We're adding a small twin-rod air cylinder to the shop: 10 mm bore, 50 mm stroke, with a flat plate on the end to carry a tool. Our customers build little assembly machines and order everything online, so they bolt it in straight from the parcel and send it back if it sticks, twists or comes up short. It should arrive set to its full stroke, with speed control and end-of-stroke signals already on it, and a parcel trip mustn't shift the setting. They also want to trim the retracted end by at least 4 mm. Plan on 10,000 a year.

It has to push 55 N of real work at 0.5 MPa, run on 0.1 to 0.7 MPa, and pass a proof test at 1.05 MPa. With nothing on the plate it should already start at 0.1 MPa. The tool weighs 0.5 kg, in any mounting position, and top speed is 800 mm/s. The plate shouldn't turn more than half a degree either way. Shops run from -10 to 60 °C. The machine brings its own valve, emergency vent and guards.

Retracted, with air fittings on but loose leads aside, keep it inside 135 x 80 x 35 mm and under 300 g. Existing brackets take M3 screws on the body's centre line, 20 and 60 mm behind its front face, and people mount it flat or on edge. Tools go on with two M4 screws 35 mm apart. Air comes in 6 mm tube, and the signals go to 24 V DC controller inputs.

The designer's answer:

**What the slide has to survive**

Three cases size it:

- Pushing: 55 N at 0.5 MPa, after friction.
- Reaching: 0.5 kg (4.9 N) held level at full stroke, taken at the tool face.
- Stopping: the moving mass hits an end with full thrust behind it.

**1. Both pistons drive.** One 10 mm piston gives 78.5 mm² x 0.5 MPa = 39 N, short of 55 N. With the second rod as a plain guide the cylinder fails its first target. Two pistons give 78.5 N out. Coming in, the 6 mm rods leave 100 mm², so 50 N. At 0.7 MPa the figures are 110 N and 70 N.

**2. One ball bushing per rod, with the piston as the second support.** Two bushings per rod would add 19 mm to a 122 mm cylinder and break the 135 mm limit. At full stroke the tool face is 84.6 mm ahead of the bushing's middle, and the piston's lands are 23.9 mm behind it.

- Each piston carries 4.9 x 84.6 / 23.9 / 2 = 8.7 N. Over 64 mm² of land that is 0.14 MPa on average. A tilted piston bears on an edge, so the wear of greased bare aluminium on hard anodise needs an endurance test.
- Each bushing carries about 11 N against its 206 N rating.

Plain bushings would carry this too, but they rub more, and the return has little force to spare at low pressure. At 0.1 MPa the return has 10 N, and I estimate 8.4 N of seal friction at starting. Plain bushings at a friction coefficient of 0.15 would add 0.15 x 22 = 3.3 N with the tool held level.

**3. Rods 20 mm apart, set off the middle of the body.** The body is 46 x 17 mm. Switch grooves run beside both bores in one broad face. With the bores at mid-thickness, the grooves would break into the 12 mm bushing seats. Moving the rods 1.5 mm toward the back leaves about 1 mm of wall on both sides. At proof pressure that wall sees roughly 1.05 x 6 / 0.98 = 6.4 MPa.

**4. One drilling feeds both bores.** A 2 mm passage at each end runs from side to side through both bores, so one fitting serves two pistons. Separate feeds would need four fittings. Each passage opens in an M5 port on both narrow sides, and flush plugs shut the spare pair, which leaves that side flat for mounting on edge. At 800 mm/s the air in the passage moves at 157 x 800 / 3.14 = 40 m/s, so top speed needs a test.

**5. The length is a chain.** The front stack takes 33 mm, travel 50, piston and washer 15, rear air room 1.8, and the rear cover's seat 5.2. That makes 105 mm. A 9 mm gap for the adjuster and an 8 mm plate bring it to 122 mm.

**6. The stack takes up its own tolerances.** From the front each seat holds a circlip, rod cover, spacer, bushing, bumper holder and urethane bumper. The seat is 0.4 mm shorter than the stack. Three lugs on the bumper spring back by that much and press everything toward the circlip, so the bushing has no end play.

**7. Stops at both ends, adjustable at one.** Going out, each piston's washer meets its bumper. Coming in, the plate meets a urethane tip in the head of an M4 bolt between the rods. The bolt screws out 5 mm, with about 4.5 mm of thread still engaged, and a lock nut holds it. A 0.6 mm space between nut and head lets every unit be set to a full 50 mm.

The bare slide (62 g) brings 0.02 J at 800 mm/s. With the tool it would bring 0.18 J, too much for these small bumpers. At 400 mm/s it is 0.5 x 0.562 x 0.4² = 0.045 J, against the 0.05 J each end stop is sized for, so that is the loaded limit if the bumpers last in a cycling test. Will the buyer accept it with the full tool on? 800 mm/s would need a shock absorber at each end, which costs length and weight. Their size and place would have to be worked out, and the model has none.

**8. One rod is located, the other finds its place.** Rod A sits in a 2 mm deep socket and an M3 cap screw draws it tight. Shouldering both rods would put the pistons out of step by the sum of their length errors. Rod B therefore passes through the plate, and an M5 cup-point screw clamps it in a shallow turned waist. At 2 N m the screw presses with about 2 / (0.2 x 0.005) = 2,000 N. Friction on two faces at 0.15 holds 600 N, against about 250 N: the bumper's 300 N less the piston's own thrust.

**9. A magnet in each piston.** Each switch groove lies beside its own bore and 27 mm across from the other, too far for one small magnet to serve both. Two identical pistons also keep one part number.

**10. Light seals.** A waisted piston seal presses less on the bore than a solid section. The 0.1 MPa start depends on it.

**Making 10,000 a year**

- *Housing:* 6063-T6 extrusion, which gives the undercut grooves for free. A die casting would need slides for them and risks pores under air pressure. It is sawn, bored, honed and hard anodised.
- *End plate:* sawn from extruded 6063-T6 bar, milled and anodised.
- *Rods:* 100Cr6, turned, hardened, ground and chromed, since balls run on them.
- *Pistons and covers:* 6061-T6, turned from bar. The covers are anodised and the pistons left bare.
- *Spacers and holders:* moulded acetal, each with a flat that keeps the gate stub off the seat.
- *Bumpers:* moulded urethane.
- *Adjuster bolt:* cold headed C10C with a rolled thread, nickel plated.
- *Bought:* bushings, circlips, seals, magnets, washers, screws, port plugs, reed switches, and elbow speed controllers with 6 mm push-in outlets.

**Leads**

Both switches sit in the fixed body, so no cable flexes with the stroke. Each lead ends in a two-pole latching plug.

**Putting it together**

1. Fit the rear covers and their circlips.
2. Join seal, magnet, washer and rod to each piston with thread lock. Slide both in from the front.
3. Thread on bumper, holder, bushing, spacer and sealed rod cover. Press the circlip down until it springs in.
4. Fit the adjuster and plug the spare ports.
5. With air on the rear port holding both pistons on their bumpers, fit the plate, then tighten the cap screw and the set screw. This puts the pistons in step.
6. Set 50 mm, lock the nut and test for leaks. Add the label, speed controllers and switches, turn the elbows toward the switch side, then dress the leads.
7. Pack it in its fitted tray, with the leaflet. Neither is in the model yet.

For service, the front circlips give access to the rod seals and bushings once the plate is off.

**Check against the brief**

| Target | Verdict |
|---|---|
| 10 mm bore, 50 mm stroke | Met: 10.005 to 10.027 mm as coated; 72 - 22 = 50 mm from washer to bumper |
| 55 N at 0.5 MPa | Met: 78.5 N less about 6 N estimated running friction and 5.5 N to lift tool and slide leaves 67 N |
| Start at 0.1 MPa, bare | To be tested: 10 N against an estimated 8.4 N on the return |
| 0.1 to 0.7 MPa working, 1.05 MPa proof | Missed at the low end with the tool on: a return that lifts it needs about 0.14 MPa. The rest to be tested; wall stress is low, 6.4 MPa against a yield of about 170. The speed controllers are rated 1.0 MPa, so their maker must clear them for proof |
| 0.5 kg in any position | To be tested: bearing loads are low with the tool's centre at the plate's face, and rise as it lies further out |
| 800 mm/s | Missed with the tool on: 400 mm/s. Bare, to be tested |
| Half a degree of turn | To be tested: bushing play in the seats gives 0.1°; rod play and bending add to it, and must be worked out once the buyer says how far off centre the tool hangs |
| 135 x 80 x 35 mm | Met: 122 x 68.7 x 27.1 mm |
| 300 g | About 260 g estimated; to be weighed |
| Trim of 4 mm | Met: 5 mm |
| Setting survives the parcel | Locked by a nut; drop test to be done |
| -10 to 60 °C | To be tested |
| Speed control and end signals fitted | Met: two speed controllers, two switches |
| M3 and M4 patterns, 6 mm tube, 24 V | Met: M3 at 20 and 60 mm, M4 35 mm apart, 6 mm elbows. Open: the switches need 24 V inputs that draw 5 to 40 mA, which the buyer has to confirm |
| 10,000 a year | Processes suit it |

**Weak spots**

- Piston play of up to 0.15 mm lets the tool face sag by up to 0.27 mm at full stroke. Does the buyer's tool allow that?
- A return that lifts the tool and the slide's own 0.6 N needs 8.4 + 4.9 + 0.6 = 13.9 N, so about 0.14 MPa. A level tool adds friction at the pistons, so its return also needs slightly more than 0.1 MPa. Will the buyer accept 0.2 MPa as the least with the tool on? That gives the return 20 N, about 6 N more than it needs.
- There is no brake. A vertical load can sink when the air is vented. A leaflet in the parcel is to warn of it, and tell people to lower or prop the load before they reach past the machine's guard. A rod lock would hold it, but isn't drawn; does the buyer need one?
- The gap behind the plate closes to 9 mm and needs the machine's guard.
- The speed controllers stand 22.7 mm off the side, so the cylinder travels in a fitted tray. Their elbows point toward the switch side and stand 10 mm proud of it. Pointing backward, they would reach 13 mm behind the back face and foul a wide mounting surface.

Release waits for the tests still to be done, for the tray and leaflet, and for answers from the buyer and the speed controllers' maker.

design.py (build123d, millimetres) builds the pieces and their assembly, and ends with product, the parts list, where each made piece names the folder of its shop programs. Its other words: bodies: what moves as one, the first standing still; joins: how the copies of a body hold; joints: a tree, each at 0 in the pose drawn; after: joints that move first; holds_by: the pair that keeps a setting, or hand, or load; flexible: thin and springy; stops: copies that meet at the end of a range; couples: gears, screws, belts and cables; cables: drawn only; order: each copy with the way it comes from, and how far; show: about six seconds of the product at work; stands: false if it is held, hung or bolted down; mounted: what a wall, door or bench holds; part_of: the larger machine; in_place: wound, tied or threaded where it sits; yearly: how many are made in a year; spec: the ratings, loads, sizes and flows of such a product; drives: what moves each axis; tools: tool points with their payload; tolerances: datums, sizes and fits that matter, by piece. Part 1 of 2:

FILE: design.py
"""Twin-rod air cylinder, 10 mm bore, 50 mm stroke, on ball bushings, with two speed controllers and two reed switches.

It stands on its rear end, retracted: z runs along the rods, the label face is at -x and the working ports are at -y.
"""

import math

from build123d import *


# Cylinder
BORE = 10
STROKE = 50
ROD_D = 6
ROD_PITCH = 20
ROD_X = 1.5  # the rods' plane lies this far behind the middle of the housing
RATED_MPA = 0.5
MOST_MPA = 0.7
PROOF_MPA = 1.05
LEAD_IN = 0.3
EDGE_BREAK = 0.2
SEAL_ANGLE = 30  # of the lead-ins that a seal passes

# ISO 261 coarse threads; a blind one is drawn to the tap's tip, and a bottoming tap leaves full form to 1.5 pitches short of that
PITCH = {2.5: 0.45, 3: 0.5, 4: 0.7, 5: 0.8}
TAP_DRILL = {3: 2.5, 4: 3.3, 5: 4.2}
DRILL_POINT = 140

# Housing
HOUSING_L = 105
HOUSING_W = 46
HOUSING_T = 17
HOUSING_R = 0.5
GROOVE_PITCH = 34  # switch grooves
GROOVE_MOUTH = 5.5
GROOVE_W = 6.4
GROOVE_DEPTH = 4.3
GROOVE_LIP = 0.6
GROOVE_R = 0.4
RELIEF_FROM = 12.5  # reliefs in the back face, from the middle outward
RELIEF_FLOOR = 15.4
RELIEF_TO = 19.4
RELIEF_DEPTH = 2.2
SEAT_D = 12  # H7, for the 6 x 12 x 19 ball bushing and both covers
COAT_ROOM = 0.03  # bores and seats are cut so far over size; 25 microns of hard anodise take 0.025 of it back
BORE_CUT = BORE + COAT_ROOM
SEAT_CUT = SEAT_D + COAT_ROOM
FRONT_SEAT = 32.6  # depth; 0.4 less than its stack, which the bumper's lugs take up
REAR_SEAT = 5.2  # depth
MOUTH_CHAMFER = 0.4
SEAL_LEAD = 0.4  # lead-in for the piston seal
RING_EDGE = 1.2
RING_GROOVE_D = 12.6  # for the inverted bore circlip JV 12
RING_GROOVE_W = 0.7
MOUNT_FROM_FRONT = (20, 60)
MOUNT_HOLE = 3.4  # for M3 cap screws, ISO 4762
CBORE_D = 6.5
CBORE_DEPTH = 3.3
SIDE_M = 3
SIDE_THREAD = 5.2  # depth; about 4.5 of it is full form
SIDE_DRILL = 6
SIDE_SINK = 3.4
PORT_M = 5  # M5 x 0.8 air ports
PORT_THREAD = 4.6  # depth; 3.4 of it is full form, and plug and controller need 2.5
PORT_DRILL = 5.8  # flat floor, on which a plug seals
PORT_SINK = 5.4
FRONT_PORT_Z = HOUSING_L - 30
REAR_PORT_Z = 7
PASSAGE_D = 2  # joins the ports and both bores
BOLT_X = -4
BOLT_THREAD = 12  # depth
BOLT_DRILL = 14
BOLT_SINK = 4.4

# End plate
PLATE_L = 44
PLATE_W = 15
PLATE_T = 8
PLATE_CHAMFER = 0.5
PLATE_GAP = 9
TOOL_PITCH = 35
TOOL_M = 4
TOOL_SINK = 4.6
EDGE_M = 3
EDGE_THREAD = 5
EDGE_DRILL = 6
EDGE_SINK = 3.8
SET_M = 5
SET_L = 5
SET_SINK = 5.8
SET_CUP_D = 2.5  # ISO 4029
CAP_M = 3
CAP_L = 10
CAP_HEAD_D = 5.5  # ISO 4762
CAP_KEY = 2.5
CAP_SOCKET = 1.6
ROD_SOCKET = 2  # rod A stands this deep in the plate

# Piston rods
ROD_PLAY = 0.03  # ground to h6 so far under size; 13 microns of chrome bring it to 6 g6
ROD_RECESS = 0.5  # rod B ends below the tool face, wherever the two bumpers set it
ROD_LEAD = 0.3  # lead-in for the rod seal
ROD_THREAD = 8.5  # in the end of rod A
ROD_DRILL = 10
ROD_SINK = 3.4
WAIST_DEPTH = 0.15  # round rod B, for the set screw
WAIST_L = 3.2
WAIST_ANGLE = 20
WAIST_D = ROD_D - ROD_PLAY - 2 * WAIST_DEPTH
PILOT_D = 4.25  # centres the piston
PILOT_PLAY = 0.01
PILOT_L = 3
PILOT_RELIEF_D = 3.9  # for the grinding wheel, at the shoulder
PILOT_RELIEF_W = 0.6
STUD_M = 4  # screwed into the piston with thread lock
STUD_L = 10
STUD_PLAIN = 1.2
STUD_CHAMFER = 0.5

# Piston, magnet and washer; each switch reads the magnet in the bore beside it
PISTON_Z = 7
PISTON_L = 14.2
PISTON_PLAY = 0.1
PISTON_TAIL_D = 8
PISTON_TAIL_L = 2
PISTON_LAND = 2.5
PISTON_GROOVE_D = 7
PISTON_GROOVE_W = 2
PISTON_THREAD = 10.5
PISTON_DRILL = 11.6
PISTON_PILOT = 3.5  # depth; takes the pilot and the run-out of the stud's thread
SPIGOT_CHAMFER = 0.1  # leaves the washer a wide seat
PISTON_SLOT_W = 2
PISTON_SLOT_DEPTH = 1
MAGNET_OD = 9.5
MAGNET_ID = 6
MAGNET_T = 3
MAGNET_PLAY = 0.1
WASHER_OD = 9  # ISO 7089, M4
WASHER_ID = 4.3
WASHER_T = 0.8

# Seals
ORING_ID = 10
ORING_CORD = 1
ORING_GROOVE_D = 10.4
ORING_GROOVE_W = 1.3
PISTON_SEAL_OD = 10.4  # free; the bore squeezes it
PISTON_SEAL_T = 1.6
PISTON_SEAL_BEAD = 0.6
PISTON_SEAL_WAIST = 0.5
ROD_SEAL_OD = 9
ROD_SEAL_H = 2
ROD_SEAL_LIP = 0.15  # each lip stands out this far before fitting

# Covers and the stack in the front seat
COVER_PLAY = 0.06
COVER_LAND = 0.85
ROD_COVER_L = 4.8
ROD_COVER_BORE = 6.2
SEAL_POCKET = 2.4
HEAD_COVER_L = 2 * COVER_LAND + ORING_GROOVE_W
MOULDED_PLAY = 0.2
GATE_FLAT = 0.6  # keeps the gate's stub off the seat
SPACER_T = 1.5
SPACER_BORE = 6.4
SPACER_SPIGOT = 0.2
BUSH_L = 19
BUSH_GROOVE_SPAN = 13.5
BUSH_GROOVE_D = 11.5
BUSH_GROOVE_W = 1.1
BUSH_END_D = 9.6
BUSH_END_DEPTH = 0.36
HOLDER_L = 3.9
HOLDER_BORE = 6.8
HOLDER_FLANGE = 1.5
HOLDER_HUB_D = 10.6
HOLDER_DRAFT = 1
HOLDER_FILLET = 0.3
BUMPER_T = 2
BUMPER_D = 9
BUMPER_BORE = 6.6
BUMPER_LUGS = 3
BUMPER_LUG_W = 2
BUMPER_VENT_W = 1.2
BUMPER_VENT_DEPTH = 0.3
RING_T = 0.6
RING_B = 1.8
RING_TIP = 1  # width beside the lugs
RING_HOLE = 1
RING_GAP = 2.4

# Stroke adjuster
BOLT_M = 4
BOLT_L = 14
BOLT_AF = 7
BOLT_HEAD = 4.4
BOLT_PLAIN = 0.9
BOLT_NECK_D = 3.1  # relief under the head, at the thread's root, so that the lock nut runs right up to the head
BOLT_FILLET = 0.2
BOLT_TIP = 0.5
BOLT_TURN = -10
BOLT_RECESS_D = 5.4
BOLT_RECESS = 3
TIP_D = 5
TIP_T = 0.8  # how far the bumper stands out of the head
TIP_L = BOLT_RECESS + TIP_T
TIP_RIBS = 6  # crush ribs
RIB_D = 0.8
RIB_GRIP = 0.3  # over the ribs, on the diameter
NUT_T = 3.2
ADJUST = 5

# Label
LABEL_W = 20
LABEL_H = 14
LABEL_T = 0.1
LABEL_R = 0.6
LABEL_FROM_FRONT = 0.7

# Plugs in the spare ports
PORT_PLUG_L = 5.6
PORT_PLUG_THREAD = 2.8
PORT_PLUG_KEY = 2
PORT_PLUG_NOSE_D = 4
PORT_PLUG_POCKET = 0.8
PORT_PAD_D = 2.7
PORT_PAD_T = 1

# Speed controller: an air throttle with a swivelling push-in elbow; heights are over the port's face
VALVE_THREAD = 3
GASKET_D = 7.8
GASKET_T = 0.6
STEM_AF = 8
STEM_CORNERS = 8.9
STEM_HEX = (1.4, 7.8)
STEM_D = 8.6
STEM_POST_D = 6.4
STEM_BORE = 2.4
CATCH = 0.3  # of the beads that keep elbow, collet and knob on
CATCH_L = 0.8
NEEDLE_SEAT_D = 1.4
NEEDLE_D = 2
NEEDLE_M = 3
NEEDLE_PITCH = 0.35
NEEDLE_THREAD = 4.5
NEEDLE_TURNS = 8
NEEDLE_SLOT = (0.8, 3.8)  # takes the knob's blade
SWIVEL_D = 9.2
SWIVEL_SPAN = (10.7, 17.1)
OUTLET_H = 13.9
OUTLET_ROOT = (7.4, 5.2)  # diameter and end of the step beside the ring
OUTLET_NECK_D = 8
OUTLET_D = 10.5
OUTLET_SPAN = (7.5, 16.3)
OUTLET_NOSE = (10.1, 1.8)  # diameter and length of the taper at the mouth
INDEX_MARK = (1.4, 0.5)  # width and height
TUBE_D = 6
TUBE_STOP = 6.5
BUTTON_NECK_D = 6.9
BUTTON_D = 9.6
BUTTON_SPAN = (18.2, 19.7)
BUTTON_SKIRT = 12
KNOB_D = 8.3
KNOB_SPAN = (17.3, 22.6)
KNOB_RIBS = 6
KNOB_RIB_D = 1.2
KNOB_RIB_L = 4.4
KNOB_POINTER = (2.6, 0.6, 1.8)
KNOB_POINTER_RISE = 0.1
KNOB_RING = (5, 6.6)  # the groove in its face
KNOB_CATCHES = 3
KNOB_CATCH_W = 2
KNOB_SLIT = (2.6, 0.3)
KNOB_WINDOW = (0.6, 1.8)
KNOB_POST_D = 4.4
KNOB_CAP = 1.2
STEM_TOP = KNOB_SPAN[1] - KNOB_CAP
NEEDLE_LIFT = NEEDLE_TURNS * NEEDLE_PITCH
NEEDLE_HEAD = STEM_TOP - NEEDLE_THREAD
# The port's height, then outlet, hexagon and pointer in degrees from +x toward +z; the outlets point to the switch side, which leaves the back clear
FRONT_VALVE = (FRONT_PORT_Z, 202.5, 18, 122)
REAR_VALVE = (REAR_PORT_Z, 161.5, 56, 195)

# Auto switch; x runs from the screw end toward the lead, z rises from the groove's floor
SWITCH_L = 30.5
SWITCH_H = 5.6
SWITCH_PLAY = 0.2
GROOVE_PLAY = 0.3
SWITCH_LIFT = 0.3
SWITCH_NOSE = 4.6
SWITCH_STEP = 0.3
SWITCH_SCREW_M = 2.5
SWITCH_SCREW_L = 4
SWITCH_SCREW_AT = 2.3
SWITCH_FIELD = (23, 4.2)
SWITCH_FIELD_DEPTH = 0.1
WINDOW_AT = 17.2
WINDOW = (1.8, 1.6)
BOARD_SPAN = (6, 24.5)
BOARD_W = 4
BOARD_T = 0.6
BOARD_Z = 3.1
REED_D = 1.8
REED_L = 10
REED_WIRE = 0.5
REED_AT = 13.5  # over the magnet at the end of the stroke
LEAD_H = 2.9
FRONT_SWITCH_Z = 84
REAR_SWITCH_Z = 5

# Leads, sleeves, ties and plugs
LEAD_D = 2.7
CORE_D = 1
SLEEVE_OD = 4
SLEEVE_ID = 3.2
SLEEVE_L = 20.5
SLEEVE_BEND = 65
TIE_W = 2.5
TIE_T = 0.9
TIE_HEAD = (4.4, 4.4, 3.4)
CONNECTOR = (18.5, 5.6, 4.6)
CONNECTOR_WALL = 0.8
LATCH_AT = 3
LATCH = (9.5, 3.2)
LATCH_RIBS = 3
RAIL_AT = 9
RAIL = (7.5, 1.5, 2)
WING_SPAN = (7.5, 12.5, 16)  # root, pad and tip
WING_OUT = (1.2, 1.7, 2.5)  # inside, tip and heel of the pad
WING_RIBS = 5
CONTACT_PITCH = 2.5
CONTACT = 1.7
CONTACT_SPAN = (4, 16.5)

# Places along z
PLATE_Z = HOUSING_L + PLATE_GAP
ROD_Z = PISTON_Z + PISTON_L + WASHER_T
ROD_A_L = PLATE_Z + ROD_SOCKET - ROD_Z
ROD_B_L = PLATE_Z + PLATE_T - ROD_RECESS - ROD_Z
WAIST_Z = PLATE_Z + PLATE_T / 2 - ROD_Z
SHOULDER_Z = HOUSING_L - FRONT_SEAT
RING_Z = HOUSING_L - RING_EDGE - RING_T
ROD_COVER_Z = RING_Z - ROD_COVER_L
SPACER_Z = ROD_COVER_Z - SPACER_T
BUSH_Z = SPACER_Z - BUSH_L
HOLDER_Z = BUSH_Z - HOLDER_L
BUMPER_Z = HOLDER_Z - BUMPER_T
BOLT_Z = PLATE_Z - TIP_T - BOLT_HEAD
SPIGOT_Z = PISTON_L - MAGNET_T - MAGNET_PLAY
MOUNT_Z = [HOUSING_L - back for back in MOUNT_FROM_FRONT]
PORT_Z = [FRONT_PORT_Z, REAR_PORT_Z]
ROD_A_Y, ROD_B_Y = ROD_PITCH / 2, -ROD_PITCH / 2
BORES = [(ROD_X, ROD_A_Y), (ROD_X, ROD_B_Y)]

UP = (Align.CENTER, Align.CENTER, Align.MIN)
DOWN = (Align.CENTER, Align.CENTER, Align.MAX)
FROM_X = (Align.MIN, Align.CENTER, Align.MIN)


def half_section(*points):
    """A sketch to revolve about z, from (diameter, z) corners."""
    with BuildSketch(Plane.XZ) as sketch:
        with BuildLine():
            Polyline([(d / 2, z) for d, z in points], close=True)
        make_face()
    return sketch.sketch


def drill_point(d):
    return d / 2 / math.tan(math.radians(DRILL_POINT / 2))


def ramp(rise, angle=SEAL_ANGLE):
    """The length along the axis of a cone that rises so far."""
    return rise / math.tan(math.radians(angle))


def tapped_hole(m, thread, drilled, sink, flat=False):
    """The room of a countersunk, blind tapped hole that runs from z = 0 down."""
    core = TAP_DRILL[m]
    point = 0 if flat else drill_point(core)
    with BuildPart() as hole:
        revolve(half_section((0, 0), (sink, 0), (m, (m - sink) / 2), (m, -thread), (core, -thread), (core, -drilled), (0, -drilled - point)), Axis.Z)
    return hole.part


def hexagon_blank(across_flats, height, corners=None):
    """A hexagon from z = 0 up, corners along x, chamfered 30 degrees at both ends."""
    corners = corners or across_flats / math.cos(math.radians(30))
    drop = (corners - across_flats) / 2 * math.tan(math.radians(30))
    with BuildPart() as blank:
        with BuildSketch():
            RegularPolygon(across_flats / 2, 6, major_radius=False)
        extrude(amount=height)
        revolve(half_section((0, 0), (across_flats, 0), (corners, drop), (corners, height - drop), (across_flats, height), (0, height)), Axis.Z, mode=Mode.INTERSECT)
    return blank.part


def rims(part, d):
    """The circular edges of that diameter."""
    return part.edges().filter_by(GeomType.CIRCLE).filter_by(lambda edge: abs(2 * edge.radius - d) < 1e-4)


def housing_outline():
    """The extruded section as (x, y, corner radius), counter-clockwise."""
    face, back, side = -HOUSING_T / 2, HOUSING_T / 2, HOUSING_W / 2
    y, mouth, wide = GROOVE_PITCH / 2, GROOVE_MOUTH / 2, GROOVE_W / 2
    lip, floor = face + GROOVE_LIP, face + GROOVE_DEPTH
    under, low = lip + wide - mouth, back - RELIEF_DEPTH
    half = [(back, RELIEF_FROM, GROOVE_R), (low, RELIEF_FLOOR, 2 * HOUSING_R), (low, RELIEF_TO, GROOVE_R), (back, RELIEF_TO, GROOVE_R),
            (back, side, HOUSING_R), (face, side, HOUSING_R),
            (face, y + mouth, LEAD_IN), (lip, y + mouth, 0), (under, y + wide, 0), (floor, y + wide, GROOVE_R),
            (floor, y - wide, GROOVE_R), (under, y - wide, 0), (lip, y - mouth, 0), (face, y - mouth, LEAD_IN)]
    return half + [(x, -y, r) for x, y, r in reversed(half)]


def housing_section():
    corners = housing_outline()
    with BuildSketch() as section:
        Polygon(*[(x, y) for x, y, _ in corners], align=None)
        for x, y, r in corners:
            if r:
                fillet(section.vertices().sort_by_distance((x, y, 0))[0], r)
    return section.sketch


def seat(depth):
    """The room of a cover seat with its lead-in and ring groove, from z = 0 down."""
    far = RING_EDGE + RING_GROOVE_W
    with BuildPart() as room:
        revolve(half_section((0, 0), (SEAT_CUT + 2 * MOUTH_CHAMFER, 0), (SEAT_CUT, -MOUTH_CHAMFER), (SEAT_CUT, -RING_EDGE), (RING_GROOVE_D, -RING_EDGE),
                             (RING_GROOVE_D, -far), (SEAT_CUT, -far), (SEAT_CUT, -depth), (0, -depth)), Axis.Z)
    return room.part


def make_housing():
    sides = [(Vector(0, way, 0), way * HOUSING_W / 2) for way in (-1, 1)]
    with BuildPart() as housing:
        extrude(housing_section(), HOUSING_L)
        with Locations(*BORES):
            Cylinder(BORE_CUT / 2, HOUSING_L, align=UP, mode=Mode.SUBTRACT)
        with Locations(*[(x, y, HOUSING_L) for x, y in BORES]):
            add(seat(FRONT_SEAT), mode=Mode.SUBTRACT)
        with Locations(*[(x, y, SHOULDER_Z) for x, y in BORES]):
            Cone(BORE_CUT / 2, BORE_CUT / 2 + SEAL_LEAD, ramp(SEAL_LEAD), align=DOWN, mode=Mode.SUBTRACT)
        with Locations(*[Plane((x, y, 0), z_dir=(0, 0, -1)) for x, y in BORES]):
            add(seat(REAR_SEAT), mode=Mode.SUBTRACT)
        # Ports on both narrow sides, each pair joined through both bores
        with Locations(*[Plane((ROD_X, y, z), z_dir=out) for out, y in sides for z in PORT_Z]):
            add(tapped_hole(PORT_M, PORT_THREAD, PORT_DRILL, PORT_SINK, flat=True), mode=Mode.SUBTRACT)
        with Locations(*[Plane((ROD_X, 0, z), z_dir=(0, 1, 0)) for z in PORT_Z]):
            Cylinder(PASSAGE_D / 2, HOUSING_W, mode=Mode.SUBTRACT)
        # Mounting: tapped in the narrow sides, counterbored through the label face
        with Locations(*[Plane((0, y, z), z_dir=out) for out, y in sides for z in MOUNT_Z]):
            add(tapped_hole(SIDE_M, SIDE_THREAD, SIDE_DRILL, SIDE_SINK, flat=True), mode=Mode.SUBTRACT)
        with Locations(*[Plane((-HOUSING_T / 2, 0, z), z_dir=(-1, 0, 0)) for z in MOUNT_Z]):
            CounterBoreHole(MOUNT_HOLE / 2, CBORE_D / 2, CBORE_DEPTH, HOUSING_T)
        for d, size in ((CBORE_D, LEAD_IN), (MOUNT_HOLE, EDGE_BREAK)):
            chamfer(rims(housing, d).group_by(Axis.X)[0], size)
        with Locations((BOLT_X, 0, HOUSING_L)):
            add(tapped_hole(BOLT_M, BOLT_THREAD, BOLT_DRILL, BOLT_SINK), mode=Mode.SUBTRACT)
    return housing.part


def make_end_plate():
    with BuildPart() as plate:
        Box(PLATE_W, PLATE_L, PLATE_T, align=UP)
        chamfer(plate.edges().filter_by(Plane.XY), PLATE_CHAMFER)
        # Rod A is drawn into its socket by the cap screw; rod B passes through
        with Locations((ROD_X, ROD_A_Y, PLATE_T)):
            CounterBoreHole(MOUNT_HOLE / 2, CBORE_D / 2, CBORE_DEPTH, PLATE_T)
        with Locations((ROD_X, ROD_A_Y)):
            Cylinder(ROD_D / 2, ROD_SOCKET, align=UP, mode=Mode.SUBTRACT)
        with Locations((ROD_X, ROD_B_Y)):
            Cylinder(ROD_D / 2, PLATE_T, align=UP, mode=Mode.SUBTRACT)
        with Locations(*[(0, way * TOOL_PITCH / 2) for way in (-1, 1)]):
            Cylinder(TOOL_M / 2, PLATE_T, align=UP, mode=Mode.SUBTRACT)
        for d, size in ((ROD_D, LEAD_IN), (CBORE_D, LEAD_IN), (TOOL_M, (TOOL_SINK - TOOL_M) / 2)):
            chamfer(rims(plate, d).filter_by(lambda edge: abs(edge.center().Z - PLATE_T / 2) > PLATE_T / 2 - 1e-4), size)
        # Long edge: two tool holes and the set screw's thread
        with Locations(*[Plane((-PLATE_W / 2, way * TOOL_PITCH / 2, PLATE_T / 2), z_dir=(-1, 0, 0)) for way in (-1, 1)]):
            add(tapped_hole(EDGE_M, EDGE_THREAD, EDGE_DRILL, EDGE_SINK), mode=Mode.SUBTRACT)
        with Locations(Plane((-PLATE_W / 2, ROD_B_Y, PLATE_T / 2), z_dir=(-1, 0, 0))):
            CounterSinkHole(SET_M / 2, SET_SINK / 2, PLATE_W / 2 + ROD_X, 90)
    return plate.part


def rod_blank(length):
    """A rod from its shoulder at z = 0 up, with the piston's pilot and stud below."""
    d, pilot = ROD_D - ROD_PLAY, PILOT_D - PILOT_PLAY
    with BuildPart() as rod:
        revolve(half_section((0, 0), (d, 0), (d, length - ramp(ROD_LEAD)), (d - 2 * ROD_LEAD, length), (0, length)), Axis.Z)
        revolve(half_section((0, 0), (PILOT_RELIEF_D, 0), (PILOT_RELIEF_D, -PILOT_RELIEF_W), (pilot, -PILOT_RELIEF_W), (pilot, ramp((pilot - STUD_M) / 2) - PILOT_L),
                             (STUD_M, -PILOT_L), (STUD_M, -STUD_L), (0, -STUD_L)), Axis.Z)
        chamfer(rims(rod, STUD_M).sort_by(Axis.Z)[0], STUD_CHAMFER)
    return rod.part


def make_rod_a():
    with BuildPart() as rod:
        add(rod_blank(ROD_A_L))
        with Locations((0, 0, ROD_A_L)):
            add(tapped_hole(CAP_M, ROD_THREAD, ROD_DRILL, ROD_SINK), mode=Mode.SUBTRACT)
    return rod.part


def make_rod_b():
    """The set screw's cup bites into the waist however the rod is turned, and leaves its burr below the skin. The rod seal slides over the ramps.
    Friction alone holds 600 N, against 250 N of blow."""
    low, high, out = WAIST_Z - WAIST_L / 2, WAIST_Z + WAIST_L / 2, ramp((ROD_D - WAIST_D) / 2, WAIST_ANGLE)
    with BuildPart() as rod:
        add(rod_blank(ROD_B_L))
        revolve(half_section((ROD_D, low - out), (WAIST_D, low), (WAIST_D, high), (ROD_D, high + out)), Axis.Z, mode=Mode.SUBTRACT)
    return rod.part


def make_piston():
    d, groove = BORE - PISTON_PLAY, PISTON_TAIL_L + PISTON_LAND
    spigot = MAGNET_ID - MAGNET_PLAY
    with BuildPart() as piston:
        revolve(half_section((0, 0), (PISTON_TAIL_D, 0), (PISTON_TAIL_D, PISTON_TAIL_L), (d, PISTON_TAIL_L), (d, SPIGOT_Z), (spigot, SPIGOT_Z), (spigot, PISTON_L), (0, PISTON_L)), Axis.Z)
        chamfer([*rims(piston, d), rims(piston, PISTON_TAIL_D).sort_by(Axis.Z)[0]], LEAD_IN)
        chamfer(rims(piston, spigot).sort_by(Axis.Z)[-1], SPIGOT_CHAMFER)
        revolve(half_section((PISTON_GROOVE_D, groove), (BORE, groove), (BORE, groove + PISTON_GROOVE_W), (PISTON_GROOVE_D, groove + PISTON_GROOVE_W)), Axis.Z, mode=Mode.SUBTRACT)
        with Locations((0, 0, PISTON_L)):
            add(tapped_hole(STUD_M, PISTON_THREAD, PISTON_DRILL, PILOT_D), mode=Mode.SUBTRACT)
            Hole(PILOT_D / 2, PISTON_PILOT)
        chamfer(rims(piston, PILOT_D).sort_by(Axis.Z)[-1], EDGE_BREAK)
        Box(BORE, PISTON_SLOT_W, PISTON_SLOT_DEPTH, align=UP, mode=Mode.SUBTRACT)  # screwdriver slot
    return piston.part


def cover_blank(length):
    """A cover from z = 0 up, with its O-ring groove under the top land."""
    d, top = SEAT_D - COVER_PLAY, length - COVER_LAND
    with BuildPart() as cover:
        Cylinder(d / 2, length, align=UP)
        chamfer(rims(cover, d), EDGE_BREAK)
        revolve(half_section((ORING_GROOVE_D, top), (SEAT_D, top), (SEAT_D, top - ORING_GROOVE_W), (ORING_GROOVE_D, top - ORING_GROOVE_W)), Axis.Z, mode=Mode.SUBTRACT)
    return cover.part


def make_rod_cover():
    with BuildPart() as cover:
        add(cover_blank(ROD_COVER_L))
        Cylinder(ROD_COVER_BORE / 2, ROD_COVER_L, align=UP, mode=Mode.SUBTRACT)
        Cylinder(ROD_SEAL_OD / 2, SEAL_POCKET, align=UP, mode=Mode.SUBTRACT)
        chamfer([rims(cover, d).sort_by(Axis.Z)[0] for d in (ROD_SEAL_OD, ROD_COVER_BORE)], LEAD_IN)
    return cover.part


def make_head_cover():
    with BuildPart() as cover:
        add(cover_blank(HEAD_COVER_L))
    return cover.part


def make_bearing_spacer():
    """Alike on both sides: one spigot closes the rod seal's pocket, the other stays clear of the bushing's end seal."""
    d = SEAT_D - MOULDED_PLAY
    with BuildPart() as spacer:
        with BuildSketch():
            Circle(d / 2)
            split(bisect_by=Plane.YZ.offset(d / 2 - GATE_FLAT), keep=Keep.BOTTOM)
        extrude(amount=SPACER_T)
        with Locations((0, 0, SPACER_T / 2)):
            Cylinder((ROD_SEAL_OD - MOULDED_PLAY) / 2, SPACER_T + 2 * SPACER_SPIGOT)
        Hole(SPACER_BORE / 2)
        chamfer(rims(spacer, SPACER_BORE), LEAD_IN)
    return spacer.part


def make_bumper_holder():
    """The flange lies on the whole steel rim of the ball bushing. The air passes round the hub, and down between the bumper's lugs."""
    d, hub = SEAT_D - MOULDED_PLAY, HOLDER_L - HOLDER_FLANGE
    with BuildPart() as holder:
        with BuildSketch(Plane.XY.offset(hub)):
            Circle(HOLDER_HUB_D / 2)
        extrude(amount=-hub, taper=HOLDER_DRAFT)
        with Locations((0, 0, hub)):
            Cylinder(d / 2, HOLDER_FLANGE, align=UP)
        fillet(rims(holder, HOLDER_HUB_D), HOLDER_FILLET)
        Hole(HOLDER_BORE / 2)
        chamfer(rims(holder, HOLDER_BORE).sort_by(Axis.Z)[0], EDGE_BREAK)
        split(bisect_by=Plane.YZ.offset(d / 2 - GATE_FLAT), keep=Keep.BOTTOM)
    return holder.part


def make_rod_bumper():
    """Alike on both sides, and drawn free. The seat's shoulder springs its lugs back, by 0.1 to 0.5 over the stack's tolerances,
    so that they keep bushing and cover pressed toward the retaining ring. The vents let the air reach the whole piston while it lies on the bumper."""
    d = SEAT_D - MOULDED_PLAY
    with BuildPart() as bumper:
        with BuildSketch():
            Circle(BUMPER_D / 2)
            with PolarLocations(d / 4, BUMPER_LUGS, 180 / BUMPER_LUGS):
                Rectangle(d / 2, BUMPER_LUG_W)
            Circle(d / 2, mode=Mode.INTERSECT)
        extrude(amount=BUMPER_T)
        Hole(BUMPER_BORE / 2)
        with Locations((0, 0, 0), (0, 0, BUMPER_T)):
            with PolarLocations(BUMPER_D / 2, BUMPER_LUGS):
                Box(BUMPER_D - BUMPER_BORE / 2, BUMPER_VENT_W, 2 * BUMPER_VENT_DEPTH, mode=Mode.SUBTRACT)
    return bumper.part


def make_bumper_bolt():
    with BuildPart() as bolt:
        add(hexagon_blank(BOLT_AF, BOLT_HEAD))
        Cylinder(BOLT_M / 2, BOLT_L, align=DOWN)
        chamfer(rims(bolt, BOLT_M).sort_by(Axis.Z)[0], BOLT_TIP)
        revolve(half_section((BOLT_NECK_D, 0), (BOLT_M, 0), (BOLT_M, -BOLT_PLAIN), (BOLT_NECK_D, -BOLT_PLAIN)), Axis.Z, mode=Mode.SUBTRACT)
        fillet(rims(bolt, BOLT_NECK_D), BOLT_FILLET)
        with Locations((0, 0, BOLT_HEAD)):
            Hole(BOLT_RECESS_D / 2, BOLT_RECESS)
        chamfer(rims(bolt, BOLT_RECESS_D).sort_by(Axis.Z)[-1], LEAD_IN)
    return bolt.part


def crush_rib(length):
    with BuildPart() as rib:
        Cylinder(RIB_D / 2, length)
        chamfer(rims(rib, RIB_D), LEAD_IN)
    return rib.part


def make_bolt_bumper():
    """Alike at both ends. It stands on the floor of the bolt's recess and springs over its whole length; between the ribs it has room to bulge."""
    crest, rib = BOLT_RECESS_D + RIB_GRIP, TIP_L - 2 * TIP_T
    with BuildPart() as tip:
        Cylinder(TIP_D / 2, TIP_L, align=UP)
        chamfer(rims(tip, TIP_D), LEAD_IN)
        with Locations((0, 0, TIP_L / 2)):
            with PolarLocations((crest - RIB_D) / 2, TIP_RIBS, 180 / TIP_RIBS):
                add(crush_rib(rib))
    return tip.part


def make_label():
    with BuildPart() as label:
        with BuildSketch():
            RectangleRounded(LABEL_W, LABEL_H, LABEL_R)
        extrude(amount=LABEL_T)
    return label.part


# Bought parts


def make_ball_bushing():
    """Linear ball bush 6 x 12 x 19, with its ring grooves and recessed end seals; balls and cage are one solid with it."""
    with BuildPart() as bush:
        Cylinder(SEAT_D / 2, BUSH_L, align=UP)
        chamfer(rims(bush, SEAT_D), EDGE_BREAK)
        for z in ((BUSH_L - BUSH_GROOVE_SPAN) / 2, (BUSH_L + BUSH_GROOVE_SPAN) / 2 - BUSH_GROOVE_W):
            revolve(half_section((BUSH_GROOVE_D, z), (SEAT_D, z), (SEAT_D, z + BUSH_GROOVE_W), (BUSH_GROOVE_D, z + BUSH_GROOVE_W)), Axis.Z, mode=Mode.SUBTRACT)
        with Locations((0, 0, 0), (0, 0, BUSH_L)):
            Cylinder(BUSH_END_D / 2, 2 * BUSH_END_DEPTH, mode=Mode.SUBTRACT)
        Hole(ROD_D / 2)
    return bush.part


def make_retaining_ring():
    """As sprung into its groove, with the gap at -y. Its lugs point outward, so that it clears the rod while it is squeezed in."""
    outer, offset = RING_GROOVE_D / 2, RING_B - RING_TIP
    reach, across = outer - RING_B / 2, RING_GAP / 2 + RING_HOLE
    with BuildPart() as ring:
        with BuildSketch():
            Rectangle(2 * (across + 1.5 * RING_HOLE), RING_GROOVE_D, align=(Align.CENTER, Align.MAX))
            with Locations((0, offset)):
                Circle(outer)
            Circle(outer, mode=Mode.INTERSECT)
            Circle(outer - RING_B, mode=Mode.SUBTRACT)
            with Locations(*[(way * across, -math.sqrt(reach**2 - across**2)) for way in (-1, 1)]):
                Circle(RING_HOLE / 2, mode=Mode.SUBTRACT)
            Rectangle(RING_GAP, RING_GROOVE_D, align=(Align.CENTER, Align.MAX), mode=Mode.SUBTRACT)
        extrude(amount=RING_T)
    return ring.part


def make_o_ring():
    with BuildPart() as ring:
        Torus((ORING_ID + ORING_CORD) / 2, ORING_CORD / 2)
    return ring.part


def make_piston_seal():
    """Two beads on a thin waist. It presses lightly on the bore, so that the slide starts at the least working pressure."""
    span = (PISTON_SEAL_OD - PISTON_GROOVE_D) / 2 - PISTON_SEAL_BEAD
    with BuildPart() as seal:
        with BuildSketch(Plane.XZ):
            with Locations(((PISTON_GROOVE_D + PISTON_SEAL_OD) / 4, 0)):
                Rectangle(span, PISTON_SEAL_WAIST)
                with GridLocations(span, 0, 2, 1):
                    Ellipse(PISTON_SEAL_BEAD / 2, PISTON_SEAL_T / 2)
        revolve(axis=Axis.Z)
    return seal.part


def make_rod_seal():
    """A U-cup with its heel at z = 0 and its lips down, toward the pressure."""
    inner, outer, h, lip = ROD_D, ROD_SEAL_OD, -ROD_SEAL_H, 2 * ROD_SEAL_LIP
    middle = (inner + outer) / 2
    with BuildPart() as seal:
        revolve(half_section((inner + lip, 0), (outer - lip, 0), (outer, h / 2), (outer + lip, 0.85 * h), (outer - lip, h), (middle + 2 * lip, h), (middle, h / 2),
                             (middle - 2 * lip, h), (inner + lip, h), (inner - lip, 0.85 * h), (inner, h / 2)), Axis.Z)
    return seal.part


def make_magnet():
    with BuildPart() as magnet:
        Cylinder(MAGNET_OD / 2, MAGNET_T, align=UP)
        Hole(MAGNET_ID / 2)
        chamfer(magnet.edges().filter_by(GeomType.CIRCLE), EDGE_BREAK)
    return magnet.part


def make_magnet_washer():
    with BuildPart() as washer:
        Cylinder(WASHER_OD / 2, WASHER_T, align=UP)
        Hole(WASHER_ID / 2)
    return washer.part


def make_cap_screw():
    with BuildPart() as screw:
        Cylinder(CAP_HEAD_D / 2, CAP_M, align=UP)
        Cylinder(CAP_M / 2, CAP_L, align=DOWN)
        chamfer([rims(screw, CAP_HEAD_D).sort_by(Axis.Z)[-1], rims(screw, CAP_M).sort_by(Axis.Z)[0]], LEAD_IN)
        with BuildSketch(Plane.XY.offset(CAP_M)):
            RegularPolygon(CAP_KEY / 2, 6, major_radius=False)
        extrude(amount=-CAP_SOCKET, mode=Mode.SUBTRACT)
    return screw.part


def make_set_screw(m, length, key=None):
    """ISO 4026, from its top face at z = 0 down."""
    with BuildPart() as screw:
        Cylinder(m / 2, length, align=DOWN)
        chamfer(rims(screw, m).sort_by(Axis.Z)[0], 0.12 * m)
        with BuildSketch():
            RegularPolygon((key or m / 2) / 2, 6, major_radius=False)
        extrude(amount=-0.4 * length, mode=Mode.SUBTRACT)
    return screw.part


def make_cup_screw():
    """ISO 4029, from its top face at z = 0 down; point and cup are cones of 120 degrees."""
    point, cup = ramp((SET_M - SET_CUP_D) / 2, 60), ramp(SET_CUP_D / 2, 60)
    with BuildPart() as screw:
        add(make_set_screw(SET_M, SET_L))
        revolve(half_section((0, -SET_L), (0, cup - SET_L), (SET_CUP_D, -SET_L)), Axis.Z, mode=Mode.SUBTRACT)
        revolve(half_section((SET_CUP_D, -SET_L), (SET_M, point - SET_L), (SET_M, -SET_L)), Axis.Z, mode=Mode.SUBTRACT)
    return screw.part


def make_port_plug():
    """The broad rim of its nose stops on the port's floor, which squeezes the pad by a fifth. It is tightened to 0.5 N m (75 MPa under the rim);
    the floor bears 2.4 N m, more than its small key passes."""
    with BuildPart() as plug:
        add(make_set_screw(PORT_M, PORT_PLUG_THREAD, PORT_PLUG_KEY))
        with Locations((0, 0, -PORT_PLUG_L)):
            Cylinder(PORT_PLUG_NOSE_D / 2, PORT_PLUG_L - PORT_PLUG_THREAD / 2, align=UP)
            Cylinder(PORT_PAD_D / 2, PORT_PLUG_POCKET, align=UP, mode=Mode.SUBTRACT)
    return plug.part


def make_port_pad():
    """Bonded into the plug's nose, and drawn free; it shuts the passage and bulges into it."""
    with BuildPart() as pad:
        with Locations((0, 0, PORT_PLUG_POCKET - PORT_PLUG_L)):
            Cylinder(PORT_PAD_D / 2, PORT_PAD_T, align=DOWN)
    return pad.part


def make_lock_nut():
    with BuildPart() as nut:
        add(hexagon_blank(BOLT_AF, NUT_T))
        Hole(BOLT_M / 2)
    return nut.part


def bead(d, z):
    """A catch on that diameter, from z up."""
    return half_section((d - CATCH, z), (d + 2 * CATCH, z), (d + 2 * CATCH, z + CATCH_L / 2), (d - CATCH, z + CATCH_L))


def make_valve_stem():
    """Air passes up the bore, round the needle and out by the cross hole into the ring channel."""
    top, throat = STEM_TOP, (SWIVEL_SPAN[0] - 1, SWIVEL_SPAN[0])
    channel, chamber = (OUTLET_H - STEM_BORE / 2, OUTLET_H + STEM_BORE / 2), NEEDLE_D + NEEDLE_SEAT_D
    root = (STEM_POST_D + chamber) / 2
    with BuildPart() as stem:
        revolve(half_section((0, -VALVE_THREAD), (PORT_M, -VALVE_THREAD), (PORT_M, GASKET_T), (GASKET_D, GASKET_T), (GASKET_D, STEM_HEX[1]),
                             (STEM_D, STEM_HEX[1]), (STEM_D, SWIVEL_SPAN[0]), (STEM_POST_D, SWIVEL_SPAN[0]), (STEM_POST_D, channel[0]), (root, channel[0]),
                             (root, channel[1]), (STEM_POST_D, channel[1]), (STEM_POST_D, KNOB_SPAN[0]), (KNOB_POST_D, KNOB_SPAN[0]), (KNOB_POST_D, top), (0, top)), Axis.Z)
        chamfer(rims(stem, PORT_M).sort_by(Axis.Z)[0], BOLT_TIP)
        with Locations((0, 0, STEM_HEX[0])):
            add(hexagon_blank(STEM_AF, STEM_HEX[1] - STEM_HEX[0], STEM_CORNERS))
        revolve(bead(STEM_POST_D, SWIVEL_SPAN[1] - CATCH_L - CATCH), Axis.Z)
        revolve(bead(KNOB_POST_D, KNOB_SPAN[0] + CATCH_L), Axis.Z)
        revolve(half_section((0, -VALVE_THREAD), (STEM_BORE, -VALVE_THREAD), (STEM_BORE, throat[0]), (NEEDLE_SEAT_D, throat[0]), (NEEDLE_SEAT_D, throat[1]),
                             (chamber, throat[1]), (chamber, channel[1]), (NEEDLE_M, channel[1]), (NEEDLE_M, top), (0, top)), Axis.Z, mode=Mode.SUBTRACT)
        with Locations((0, 0, OUTLET_H)):
            Cylinder(PASSAGE_D / 2, STEM_D, rotation=(0, 90, 0), mode=Mode.SUBTRACT)
    return stem.part


def make_valve_gasket():
    """As seated; the rubber and the steel ring round it are one solid."""
    with BuildPart() as gasket:
        Cylinder(GASKET_D / 2, GASKET_T, align=UP)
        Hole(PORT_M / 2)
    return gasket.part


def make_valve_swivel():
    """The outlet points along +x and takes a 6 mm tube."""
    outlet, step = Plane((0, 0, OUTLET_H), z_dir=(1, 0, 0)), (OUTLET_D - OUTLET_NECK_D) / 4
    (root_d, root), (nose_d, nose), (shoulder, mouth) = OUTLET_ROOT, OUTLET_NOSE, OUTLET_SPAN
    with BuildPart() as barrel:
        revolve(half_section((0, 0), (root_d, 0), (root_d, root - LEAD_IN), (OUTLET_NECK_D, root), (OUTLET_NECK_D, shoulder - step), (OUTLET_D, shoulder),
                             (OUTLET_D, mouth - nose), (nose_d, mouth), (0, mouth)), Axis.Z)
        fillet(rims(barrel, nose_d), EDGE_BREAK)
        for d, start in ((TUBE_D, TUBE_STOP), (BUTTON_NECK_D, BUTTON_SKIRT - 1)):
            with Locations((0, 0, start)):
                Cylinder(d / 2, OUTLET_SPAN[1], align=UP, mode=Mode.SUBTRACT)
        revolve(bead(BUTTON_NECK_D, BUTTON_SKIRT), Axis.Z, mode=Mode.SUBTRACT)
    with BuildPart() as swivel:
        with Locations(outlet):
            add(barrel.part)
        # Beside the ring, the neck is cleared for stem and knob
        with Locations((0, 0, OUTLET_H)):
            Cylinder(SWIVEL_D / 2, OUTLET_D, mode=Mode.SUBTRACT)
        with Locations((0, 0, SWIVEL_SPAN[0])):
            Cylinder(SWIVEL_D / 2, SWIVEL_SPAN[1] - SWIVEL_SPAN[0], align=UP)
        # The mark that the knob's pointer is read against
        with BuildSketch(Plane.XY.offset(SWIVEL_SPAN[1])):
            with Locations((0, SWIVEL_D / 2)):
                Circle(INDEX_MARK[0] / 2)
            Circle(SWIVEL_D / 2, mode=Mode.INTERSECT)
            Circle((KNOB_D + EDGE_BREAK) / 2, mode=Mode.SUBTRACT)
        extrude(amount=INDEX_MARK[1])
        with Locations((0, 0, OUTLET_H)):
            Cylinder(STEM_POST_D / 2, OUTLET_D, mode=Mode.SUBTRACT)
        revolve(bead(STEM_POST_D, SWIVEL_SPAN[1] - CATCH_L - CATCH), Axis.Z, mode=Mode.SUBTRACT)
        with Locations(outlet):
            Cylinder(STEM_BORE / 2, OUTLET_SPAN[0], align=UP, mode=Mode.SUBTRACT)
    return swivel.part


def make_valve_button():
    with BuildPart() as button:
        revolve(half_section((TUBE_D, BUTTON_SKIRT), (BUTTON_NECK_D, BUTTON_SKIRT), (BUTTON_NECK_D, BUTTON_SPAN[0]), (BUTTON_D, BUTTON_SPAN[0]), (BUTTON_D, BUTTON_SPAN[1]), (TUBE_D, BUTTON_SPAN[1])), Axis.Z)
        fillet(rims(button, BUTTON_D).sort_by(Axis.Z)[-1], LEAD_IN)
        chamfer(rims(button, TUBE_D).sort_by(Axis.Z)[-1], LEAD_IN)
        revolve(bead(BUTTON_NECK_D, BUTTON_SKIRT), Axis.Z)
    return button.part


def make_valve_knob():
    """Ribbed, with a pointer along +x, and catches that are slit free in the skirt and opened in the face."""
    foot, top = KNOB_SPAN
    with BuildPart() as knob:
        with Locations((0, 0, top)):
            Cylinder(KNOB_D / 2, top - foot, align=DOWN)
            fillet(rims(knob, KNOB_D).sort_by(Axis.Z)[-1], LEAD_IN)
            with PolarLocations((KNOB_D - EDGE_BREAK) / 2, KNOB_RIBS, 180 / KNOB_RIBS):
                Cylinder(KNOB_RIB_D / 2, KNOB_RIB_L, align=DOWN)
        revolve(half_section((KNOB_RING[0], top), (KNOB_RING[1], top), (KNOB_RING[1], top - LEAD_IN), (KNOB_RING[0], top - LEAD_IN)), Axis.Z, mode=Mode.SUBTRACT)
        with BuildSketch(Plane.XY.offset(top + KNOB_POINTER_RISE)):
            with Locations((KNOB_RING[1] / 2, 0)):
                SlotOverall(*KNOB_POINTER[:2])
        extrude(amount=-KNOB_POINTER[2])
        with BuildSketch(Plane.XY.offset(top)):
            with PolarLocations(sum(KNOB_RING) / 4, KNOB_CATCHES, 180 / KNOB_CATCHES):
                Rectangle(KNOB_WINDOW[0], KNOB_CATCH_W)
        extrude(amount=-KNOB_WINDOW[1], mode=Mode.SUBTRACT)
        with BuildSketch(Plane.XY.offset(foot)):
            with PolarLocations(KNOB_D / 2, KNOB_CATCHES, 180 / KNOB_CATCHES):
                with GridLocations(0, KNOB_CATCH_W, 1, 2):
                    Rectangle(*KNOB_SLIT)
        extrude(amount=KNOB_SLIT[0], mode=Mode.SUBTRACT)
        with Locations((0, 0, foot)):
            Cylinder(KNOB_POST_D / 2, top - foot - KNOB_CAP, align=UP, mode=Mode.SUBTRACT)
        revolve(bead(KNOB_POST_D, foot + CATCH_L), Axis.Z, mode=Mode.SUBTRACT)
        with Locations((0, 0, STEM_TOP)):
            Box(NEEDLE_D, *NEEDLE_SLOT, align=DOWN)
    return knob.part


def make_valve_needle():
    """Drawn fully open; the knob's blade screws it down onto its seat."""
    tip, shut = SWIVEL_SPAN[0] + LEAD_IN, SWIVEL_SPAN[0] + NEEDLE_LIFT
    with BuildPart() as needle:
        revolve(half_section((0, tip), (NEEDLE_SEAT_D / 3, tip), (NEEDLE_SEAT_D, shut), (NEEDLE_D, shut + LEAD_IN), (NEEDLE_D, NEEDLE_HEAD),
                             (NEEDLE_M, NEEDLE_HEAD), (NEEDLE_M, STEM_TOP), (0, STEM_TOP)), Axis.Z)
        with Locations((0, 0, STEM_TOP)):
            Box(NEEDLE_M, *NEEDLE_SLOT, align=DOWN, mode=Mode.SUBTRACT)
    return needle.part


def make_switch_case():
    """Its shoulders bear under the groove's lips."""
    foot, neck = (GROOVE_W - GROOVE_PLAY) / 2, (GROOVE_MOUTH - GROOVE_PLAY) / 2
    slope = GROOVE_DEPTH - GROOVE_LIP + GROOVE_MOUTH / 2
    half = [(foot, SWITCH_LIFT), (foot, slope - foot), (neck, slope - neck), (neck, SWITCH_H)]
    with BuildPart() as case:
        with BuildSketch(Plane.YZ) as section:
            Polygon(*half, *[(-y, z) for y, z in reversed(half)], align=None)
            fillet(section.vertices().group_by(Axis.Y)[0] + section.vertices().group_by(Axis.Y)[-1], EDGE_BREAK)
        extrude(amount=SWITCH_L)
        with Locations((0, 0, SWITCH_H - SWITCH_STEP)):
            Box(SWITCH_NOSE, GROOVE_W, SWITCH_STEP, align=FROM_X, mode=Mode.SUBTRACT)
        with Locations((SWITCH_SCREW_AT, 0, SWITCH_H - SWITCH_STEP)):
            CounterSinkHole(SWITCH_SCREW_M / 2, SWITCH_SCREW_M / 2 + SWITCH_PLAY, SWITCH_H, 90)
        with BuildSketch(Plane.XY.offset(SWITCH_H)):
            with Locations((SWITCH_NOSE + 2 * SWITCH_STEP, 0)):
                RectangleRounded(*SWITCH_FIELD, 2 * SWITCH_STEP, align=(Align.MIN, Align.CENTER))
        extrude(amount=-SWITCH_FIELD_DEPTH, mode=Mode.SUBTRACT)
        with Locations((WINDOW_AT, 0, BOARD_Z)):
            Box(*WINDOW, SWITCH_H, align=UP, mode=Mode.SUBTRACT)
        # The room for board, reed and cores
        with Locations((BOARD_SPAN[0], 0, BOARD_Z - REED_D - SWITCH_PLAY)):
            Box(SWITCH_L - BOARD_SPAN[0] - LEAD_D, BOARD_W, REED_D + SWITCH_PLAY + 2 * BOARD_T, align=FROM_X, mode=Mode.SUBTRACT)
        with Locations(Plane((SWITCH_L, 0, LEAD_H), z_dir=(1, 0, 0))):
            Cylinder(LEAD_D / 2, LEAD_D, align=DOWN, mode=Mode.SUBTRACT)
    return case.part


def make_switch_board():
    """With the indicator's resistor and diode on top."""
    with BuildPart() as board:
        with Locations((BOARD_SPAN[0], 0, BOARD_Z)):
            Box(BOARD_SPAN[1] - BOARD_SPAN[0], BOARD_W, BOARD_T, align=FROM_X)
        with Locations(*[(WINDOW_AT + way * 2 * WINDOW[0], 0, BOARD_Z + BOARD_T) for way in (-1, 1)]):
            Box(*WINDOW, BOARD_T, align=UP)
    return board.part


def make_switch_reed():
    """The glass capsule under the board, with both legs bent up to it."""
    wire, axis = REED_WIRE, BOARD_Z - REED_D / 2
    with BuildPart() as reed:
        with Locations(Plane((REED_AT, 0, axis), z_dir=(1, 0, 0))):
            Cylinder(REED_D / 2, REED_L)
            fillet(rims(reed, REED_D), wire)
            Cylinder(wire / 2, REED_L + 2 * REED_D)
        with Locations(*[(REED_AT + way * (REED_L / 2 + REED_D), 0, BOARD_Z) for way in (-1, 1)]):
            Box(wire, 2 * wire, (REED_D + 2 * wire) / 2, align=DOWN)
    return reed.part


def make_switch_lamp():
    with BuildPart() as lamp:
        with Locations((WINDOW_AT, 0, BOARD_Z + BOARD_T)):
            Box(*WINDOW, SWITCH_H - SWITCH_FIELD_DEPTH - BOARD_Z - BOARD_T, align=UP)
    return lamp.part


def make_marker_sleeve():
    """Bowed as it lies on the lead: along x at its middle, curving toward +y."""
    half = math.degrees(SLEEVE_L / SLEEVE_BEND) / 2
    axis = Axis((0, SLEEVE_BEND, 0), (0, 0, 1))
    with BuildPart() as sleeve:
        with BuildSketch(Plane.YZ) as ring:
            Circle(SLEEVE_OD / 2)
            Circle(SLEEVE_ID / 2, mode=Mode.SUBTRACT)
        revolve(ring.sketch.rotate(axis, -half), axis, 2 * half)
    return sleeve.part


def make_cable_tie():
    """Drawn round two leads that run along x, one above the other in y, with the head at +y and the tail cut flush."""
    with BuildPart() as tie:
        with Locations((0, LEAD_D + TIE_HEAD[2] / 2, TIE_T / 2)):
            Box(TIE_HEAD[0], TIE_HEAD[2], TIE_HEAD[1])
            fillet(tie.edges(), TIE_T * 2 / 3)
        with Locations((0, LEAD_D + TIE_HEAD[2], TIE_T / 2)):
            Box(TIE_W + LEAD_IN, TIE_HEAD[2], 2 * TIE_T + LEAD_IN, mode=Mode.SUBTRACT)
            Box(TIE_W, TIE_HEAD[2] / 2, TIE_T, align=(Align.CENTER, Align.MAX, Align.MIN))
        with BuildSketch(Plane.YZ):
            SlotCenterToCenter(LEAD_D, LEAD_D + 2 * TIE_T)
            SlotCenterToCenter(LEAD_D, LEAD_D, mode=Mode.SUBTRACT)
        extrude(amount=TIE_W / 2, both=True)
    return tie.part

def make_plug_housing():
    """Two poles; x runs from the wire end to the mouth, and the ribbed latch is on top."""
    length, width, height = CONNECTOR
    side, top, wall = width / 2, height / 2, CONNECTOR_WALL
    root, pad, tip = WING_SPAN
    under, toe, heel = (side + out for out in WING_OUT)
    with BuildPart() as plug:
        Box(*CONNECTOR, align=(Align.MIN, Align.CENTER, Align.CENTER))
        fillet(plug.edges().filter_by(Axis.X), LEAD_IN)
        # Latch: a ribbed thumb lever on a pivot, between two rails
        with Locations((RAIL_AT - wall, 0, top)):
            Box(2 * wall, LATCH[1], wall, align=FROM_X)
        with Locations((LATCH_AT, 0, top + wall)):
            Box(*LATCH, wall, align=FROM_X)
        with BuildSketch(Plane.YZ.offset(LATCH_AT + wall / 2)):
            with Locations((0, top + 2 * wall)):
                with GridLocations((LATCH[1] - wall) / (LATCH_RIBS - 1), 0, LATCH_RIBS, 1):
                    Circle(0.45 * wall)
        extrude(amount=LATCH[0] - wall / 2)
        with BuildSketch(Plane.YZ.offset(RAIL_AT)):
            with Locations((0, top + wall)):
                with GridLocations(width - wall / 2, 0, 2, 1):
                    RectangleRounded(*RAIL[1:], RAIL[1] / 3)
        extrude(amount=RAIL[0])
        with Locations(*[(length - 2 * wall, way * (side - wall / 2 - LEAD_IN), top) for way in (-1, 1)]):
            Box(2 * wall, wall, wall, align=FROM_X)
        # Sprung panel wings with ribbed pads
        with BuildSketch():
            Polygon((root, side - wall), (root + 2 * wall, side - wall), (root + 2 * wall, side), (pad + wall / 2, under), (tip, under), (tip, toe), (pad, heel), (pad, toe), (root, side), align=None)
            with Locations(*[Vector(pad, heel) + Vector(tip - pad, toe - heel) * ((k + 0.5) / WING_RIBS) for k in range(WING_RIBS)]):
                Circle(EDGE_BREAK)
            mirror(about=Plane.XZ)
        extrude(amount=top - wall / 2, both=True)
        with BuildSketch(Plane.YZ):
            with GridLocations(CONTACT_PITCH, 0, 2, 1):
                Rectangle(CONTACT, height - 2 * wall)
        extrude(amount=length, mode=Mode.SUBTRACT)
    return plug.part


def make_plug_contact():
    """A crimped socket contact."""
    with BuildPart() as contact:
        with Locations((CONTACT_SPAN[0], 0, 0)):
            Box(CONTACT_SPAN[1] - CONTACT_SPAN[0], CONTACT, CONTACT, align=(Align.MIN, Align.CENTER, Align.CENTER))
        with Locations((CONTACT_SPAN[1], 0, 0)):
            Box(CONTACT_SPAN[1] - CONTACT_SPAN[0], CORE_D, CORE_D, mode=Mode.SUBTRACT)
    return contact.part


# Places of the accessories


def frame(origin, along, toward):
    """A plane with x along."""
    return Plane(origin, x_dir=Vector(along).normalized(), z_dir=Vector(along).cross(Vector(toward)))


def at_port(z, turn):
    return Plane((ROD_X, -HOUSING_W / 2, z), x_dir=(1, 0, 0), z_dir=(0, -1, 0)).location * Rot(0, 0, turn)


VALVES = [FRONT_VALVE, REAR_VALVE]
SPARE_PORTS = [Location((ROD_X, HOUSING_W / 2 - PORT_DRILL + PORT_PLUG_L, z), (-90, 0, 0)) for z in PORT_Z]
SWITCHES = [Plane((GROOVE_DEPTH - HOUSING_T / 2, way * GROOVE_PITCH / 2, z), x_dir=(0, 0, way), z_dir=(-1, 0, 0)) for way, z in ((-1, FRONT_SWITCH_Z), (1, REAR_SWITCH_Z))]

# The leads lie free and don't move in use: the front switch's pieces stand first, the rear switch's second
SWITCH_SLEEVES = [frame((-14.8, -21, 35.5), (-0.52, -0.29, -0.81), (-0.8, -0.2, 0.6)), frame((-15.1, 7, 46.6), (-0.45, -0.87, 0.24), (0.15, -0.35, -0.92))]
LOOP_TIES = [frame((-22.9, -25.2, 24.3), (-0.72, -0.5, -0.48), (-0.25, -0.45, 0.86)), frame((-21, -6, 46.1), (-0.38, -0.91, -0.16), (-0.26, -0.06, 0.96))]
LOOPS = [((-0.36, 0.93, -0.1), 9.3), ((-0.47, 0.47, -0.75), 10.4)]  # the way to each loop's middle, and its radius
DROPS = [(-35.3, -30.6, 16.5), (-32.8, -23.4, 29.5)]
BUNDLE_TIES = [frame((-48.2, -29.5, 11.6), (-0.82, 0.36, -0.45), (-0.3, -0.93, -0.2)), frame((-66.5, -6, 3.7), (-0.3, 0.95, -0.1), (-0.25, 0, 1))]
BUNDLE_TWIST = frame((-59.3, -20, 6.3), (-0.53, 0.8, -0.27), (-0.1, -0.65, -0.75))
SWEEPS = [[(-63.3, 27, 1.4), (-40.6, 54.7, 6.1), (-9, 60.6, 10.8), (12.5, 52.5, 13)], [(-65.2, 24, 3.8), (-40.5, 49.8, 8.4), (-9.5, 54, 13), (13.5, 45, 16.1)]]
PLUG_SLEEVES = [frame((38.6, 28.4, 8.2), (0.76, -0.63, -0.15), (0.3, 0.1, 0.9)), frame((36.4, 18.6, 10.5), (0.56, -0.77, -0.3), (0.8, 0.5, 0.2))]
PLUGS = [frame((49.4, 20.4, 7.4), (0.9, -0.39, -0.17), (0.42, 0.87, 0.26)), frame((44.6, 9.8, 7.3), (0.88, -0.46, -0.14), (0.35, 0.45, 0.82))]


def station(plane, x=0, y=0, z=0):
    """A point of a lead, which runs along the plane's x there."""
    return plane.from_local_coords((x, y, z)), plane.x_dir


def through_sleeve(plane):
    turns = [way * SLEEVE_L / SLEEVE_BEND / 2 for way in (-1, 0, 1)]
    return [(plane.from_local_coords((SLEEVE_BEND * math.sin(a), SLEEVE_BEND * (1 - math.cos(a)), 0)), plane.x_dir * math.cos(a) + plane.y_dir * math.sin(a)) for a in turns]


def tied_loop(tie, inward, radius):
    """One turn that passes the tie twice, first under its head."""
    inward = frame(tie.origin, tie.x_dir, inward).y_dir
    turns = [math.radians(a) for a in range(45, 360, 45)]
    points = [tie.origin + tie.x_dir * radius * math.sin(a) + inward * radius * (1 - math.cos(a)) + tie.y_dir * LEAD_D / 2 * math.cos(a / 2) for a in turns]
    return [station(tie, y=LEAD_D / 2), *[(p, None) for p in points], station(tie, y=-LEAD_D / 2)]


def cable(d, finish, stations):
    """Where a station has no direction, the cable runs evenly between its neighbours."""
    points = [Vector(p) for p, _ in stations]
    ways = [way or (points[k] - points[k - 1]).normalized() + (points[k + 1] - points[k]).normalized() for k, (_, way) in enumerate(stations)]
    return {"d": d, "finish": finish, "through": [["housing", [round(v, 2) for v in p], [round(v, 3) for v in way.normalized()]] for p, way in zip(points, ways)]}


def switch_lead(k):
    """The sheath from switch k to its plug, and the brown and blue cores at both ends."""
    switch, plug, side = SWITCHES[k], PLUGS[k], (1, -1)[k] * LEAD_D / 2
    sheath_from, last = SWITCH_L - LEAD_D, through_sleeve(PLUG_SLEEVES[k])
    cables = [cable(LEAD_D, "#dcdde2 plastic", [
        station(switch, sheath_from, 0, LEAD_H), station(switch, SWITCH_L, 0, LEAD_H), *through_sleeve(SWITCH_SLEEVES[k]),
        *tied_loop(LOOP_TIES[k], *LOOPS[k]), (DROPS[k], None), station(BUNDLE_TIES[0], y=side), station(BUNDLE_TWIST, y=side), station(BUNDLE_TIES[1], y=-side),
        *[(p, None) for p in SWEEPS[k]], *last[:2]])]
    for way, finish in ((-1, "brown plastic"), (1, "blue plastic")):
        beside, pole = way * CORE_D / 2, way * CONTACT_PITCH / 2
        cables.append(cable(CORE_D, finish, [station(switch, BOARD_SPAN[1] - CORE_D, 2 * beside, BOARD_Z - CORE_D / 2), station(switch, sheath_from, beside, LEAD_H)]))
        cables.append(cable(CORE_D, finish, [*[(p + plug.y_dir * beside, d) for p, d in last[1:]], station(plug, CORE_D, pole), station(plug, CONTACT_SPAN[0], pole)]))
    return cables


def in_bores(z):
    return [Location((x, y, z)) for x, y in BORES]


if __name__ == "__main__":
    piston, piston_seal, magnet, washer = make_piston(), make_piston_seal(), make_magnet(), make_magnet_washer()
    holder, bumper, bushing, spacer = make_bumper_holder(), make_rod_bumper(), make_ball_bushing(), make_bearing_spacer()
    rod_cover, head_cover, rod_seal, o_ring, ring = make_rod_cover(), make_head_cover(), make_rod_seal(), make_o_ring(), make_retaining_ring()
    stem, gasket, swivel, button, knob, needle = make_valve_stem(), make_valve_gasket(), make_valve_swivel(), make_valve_button(), make_valve_knob(), make_valve_needle()
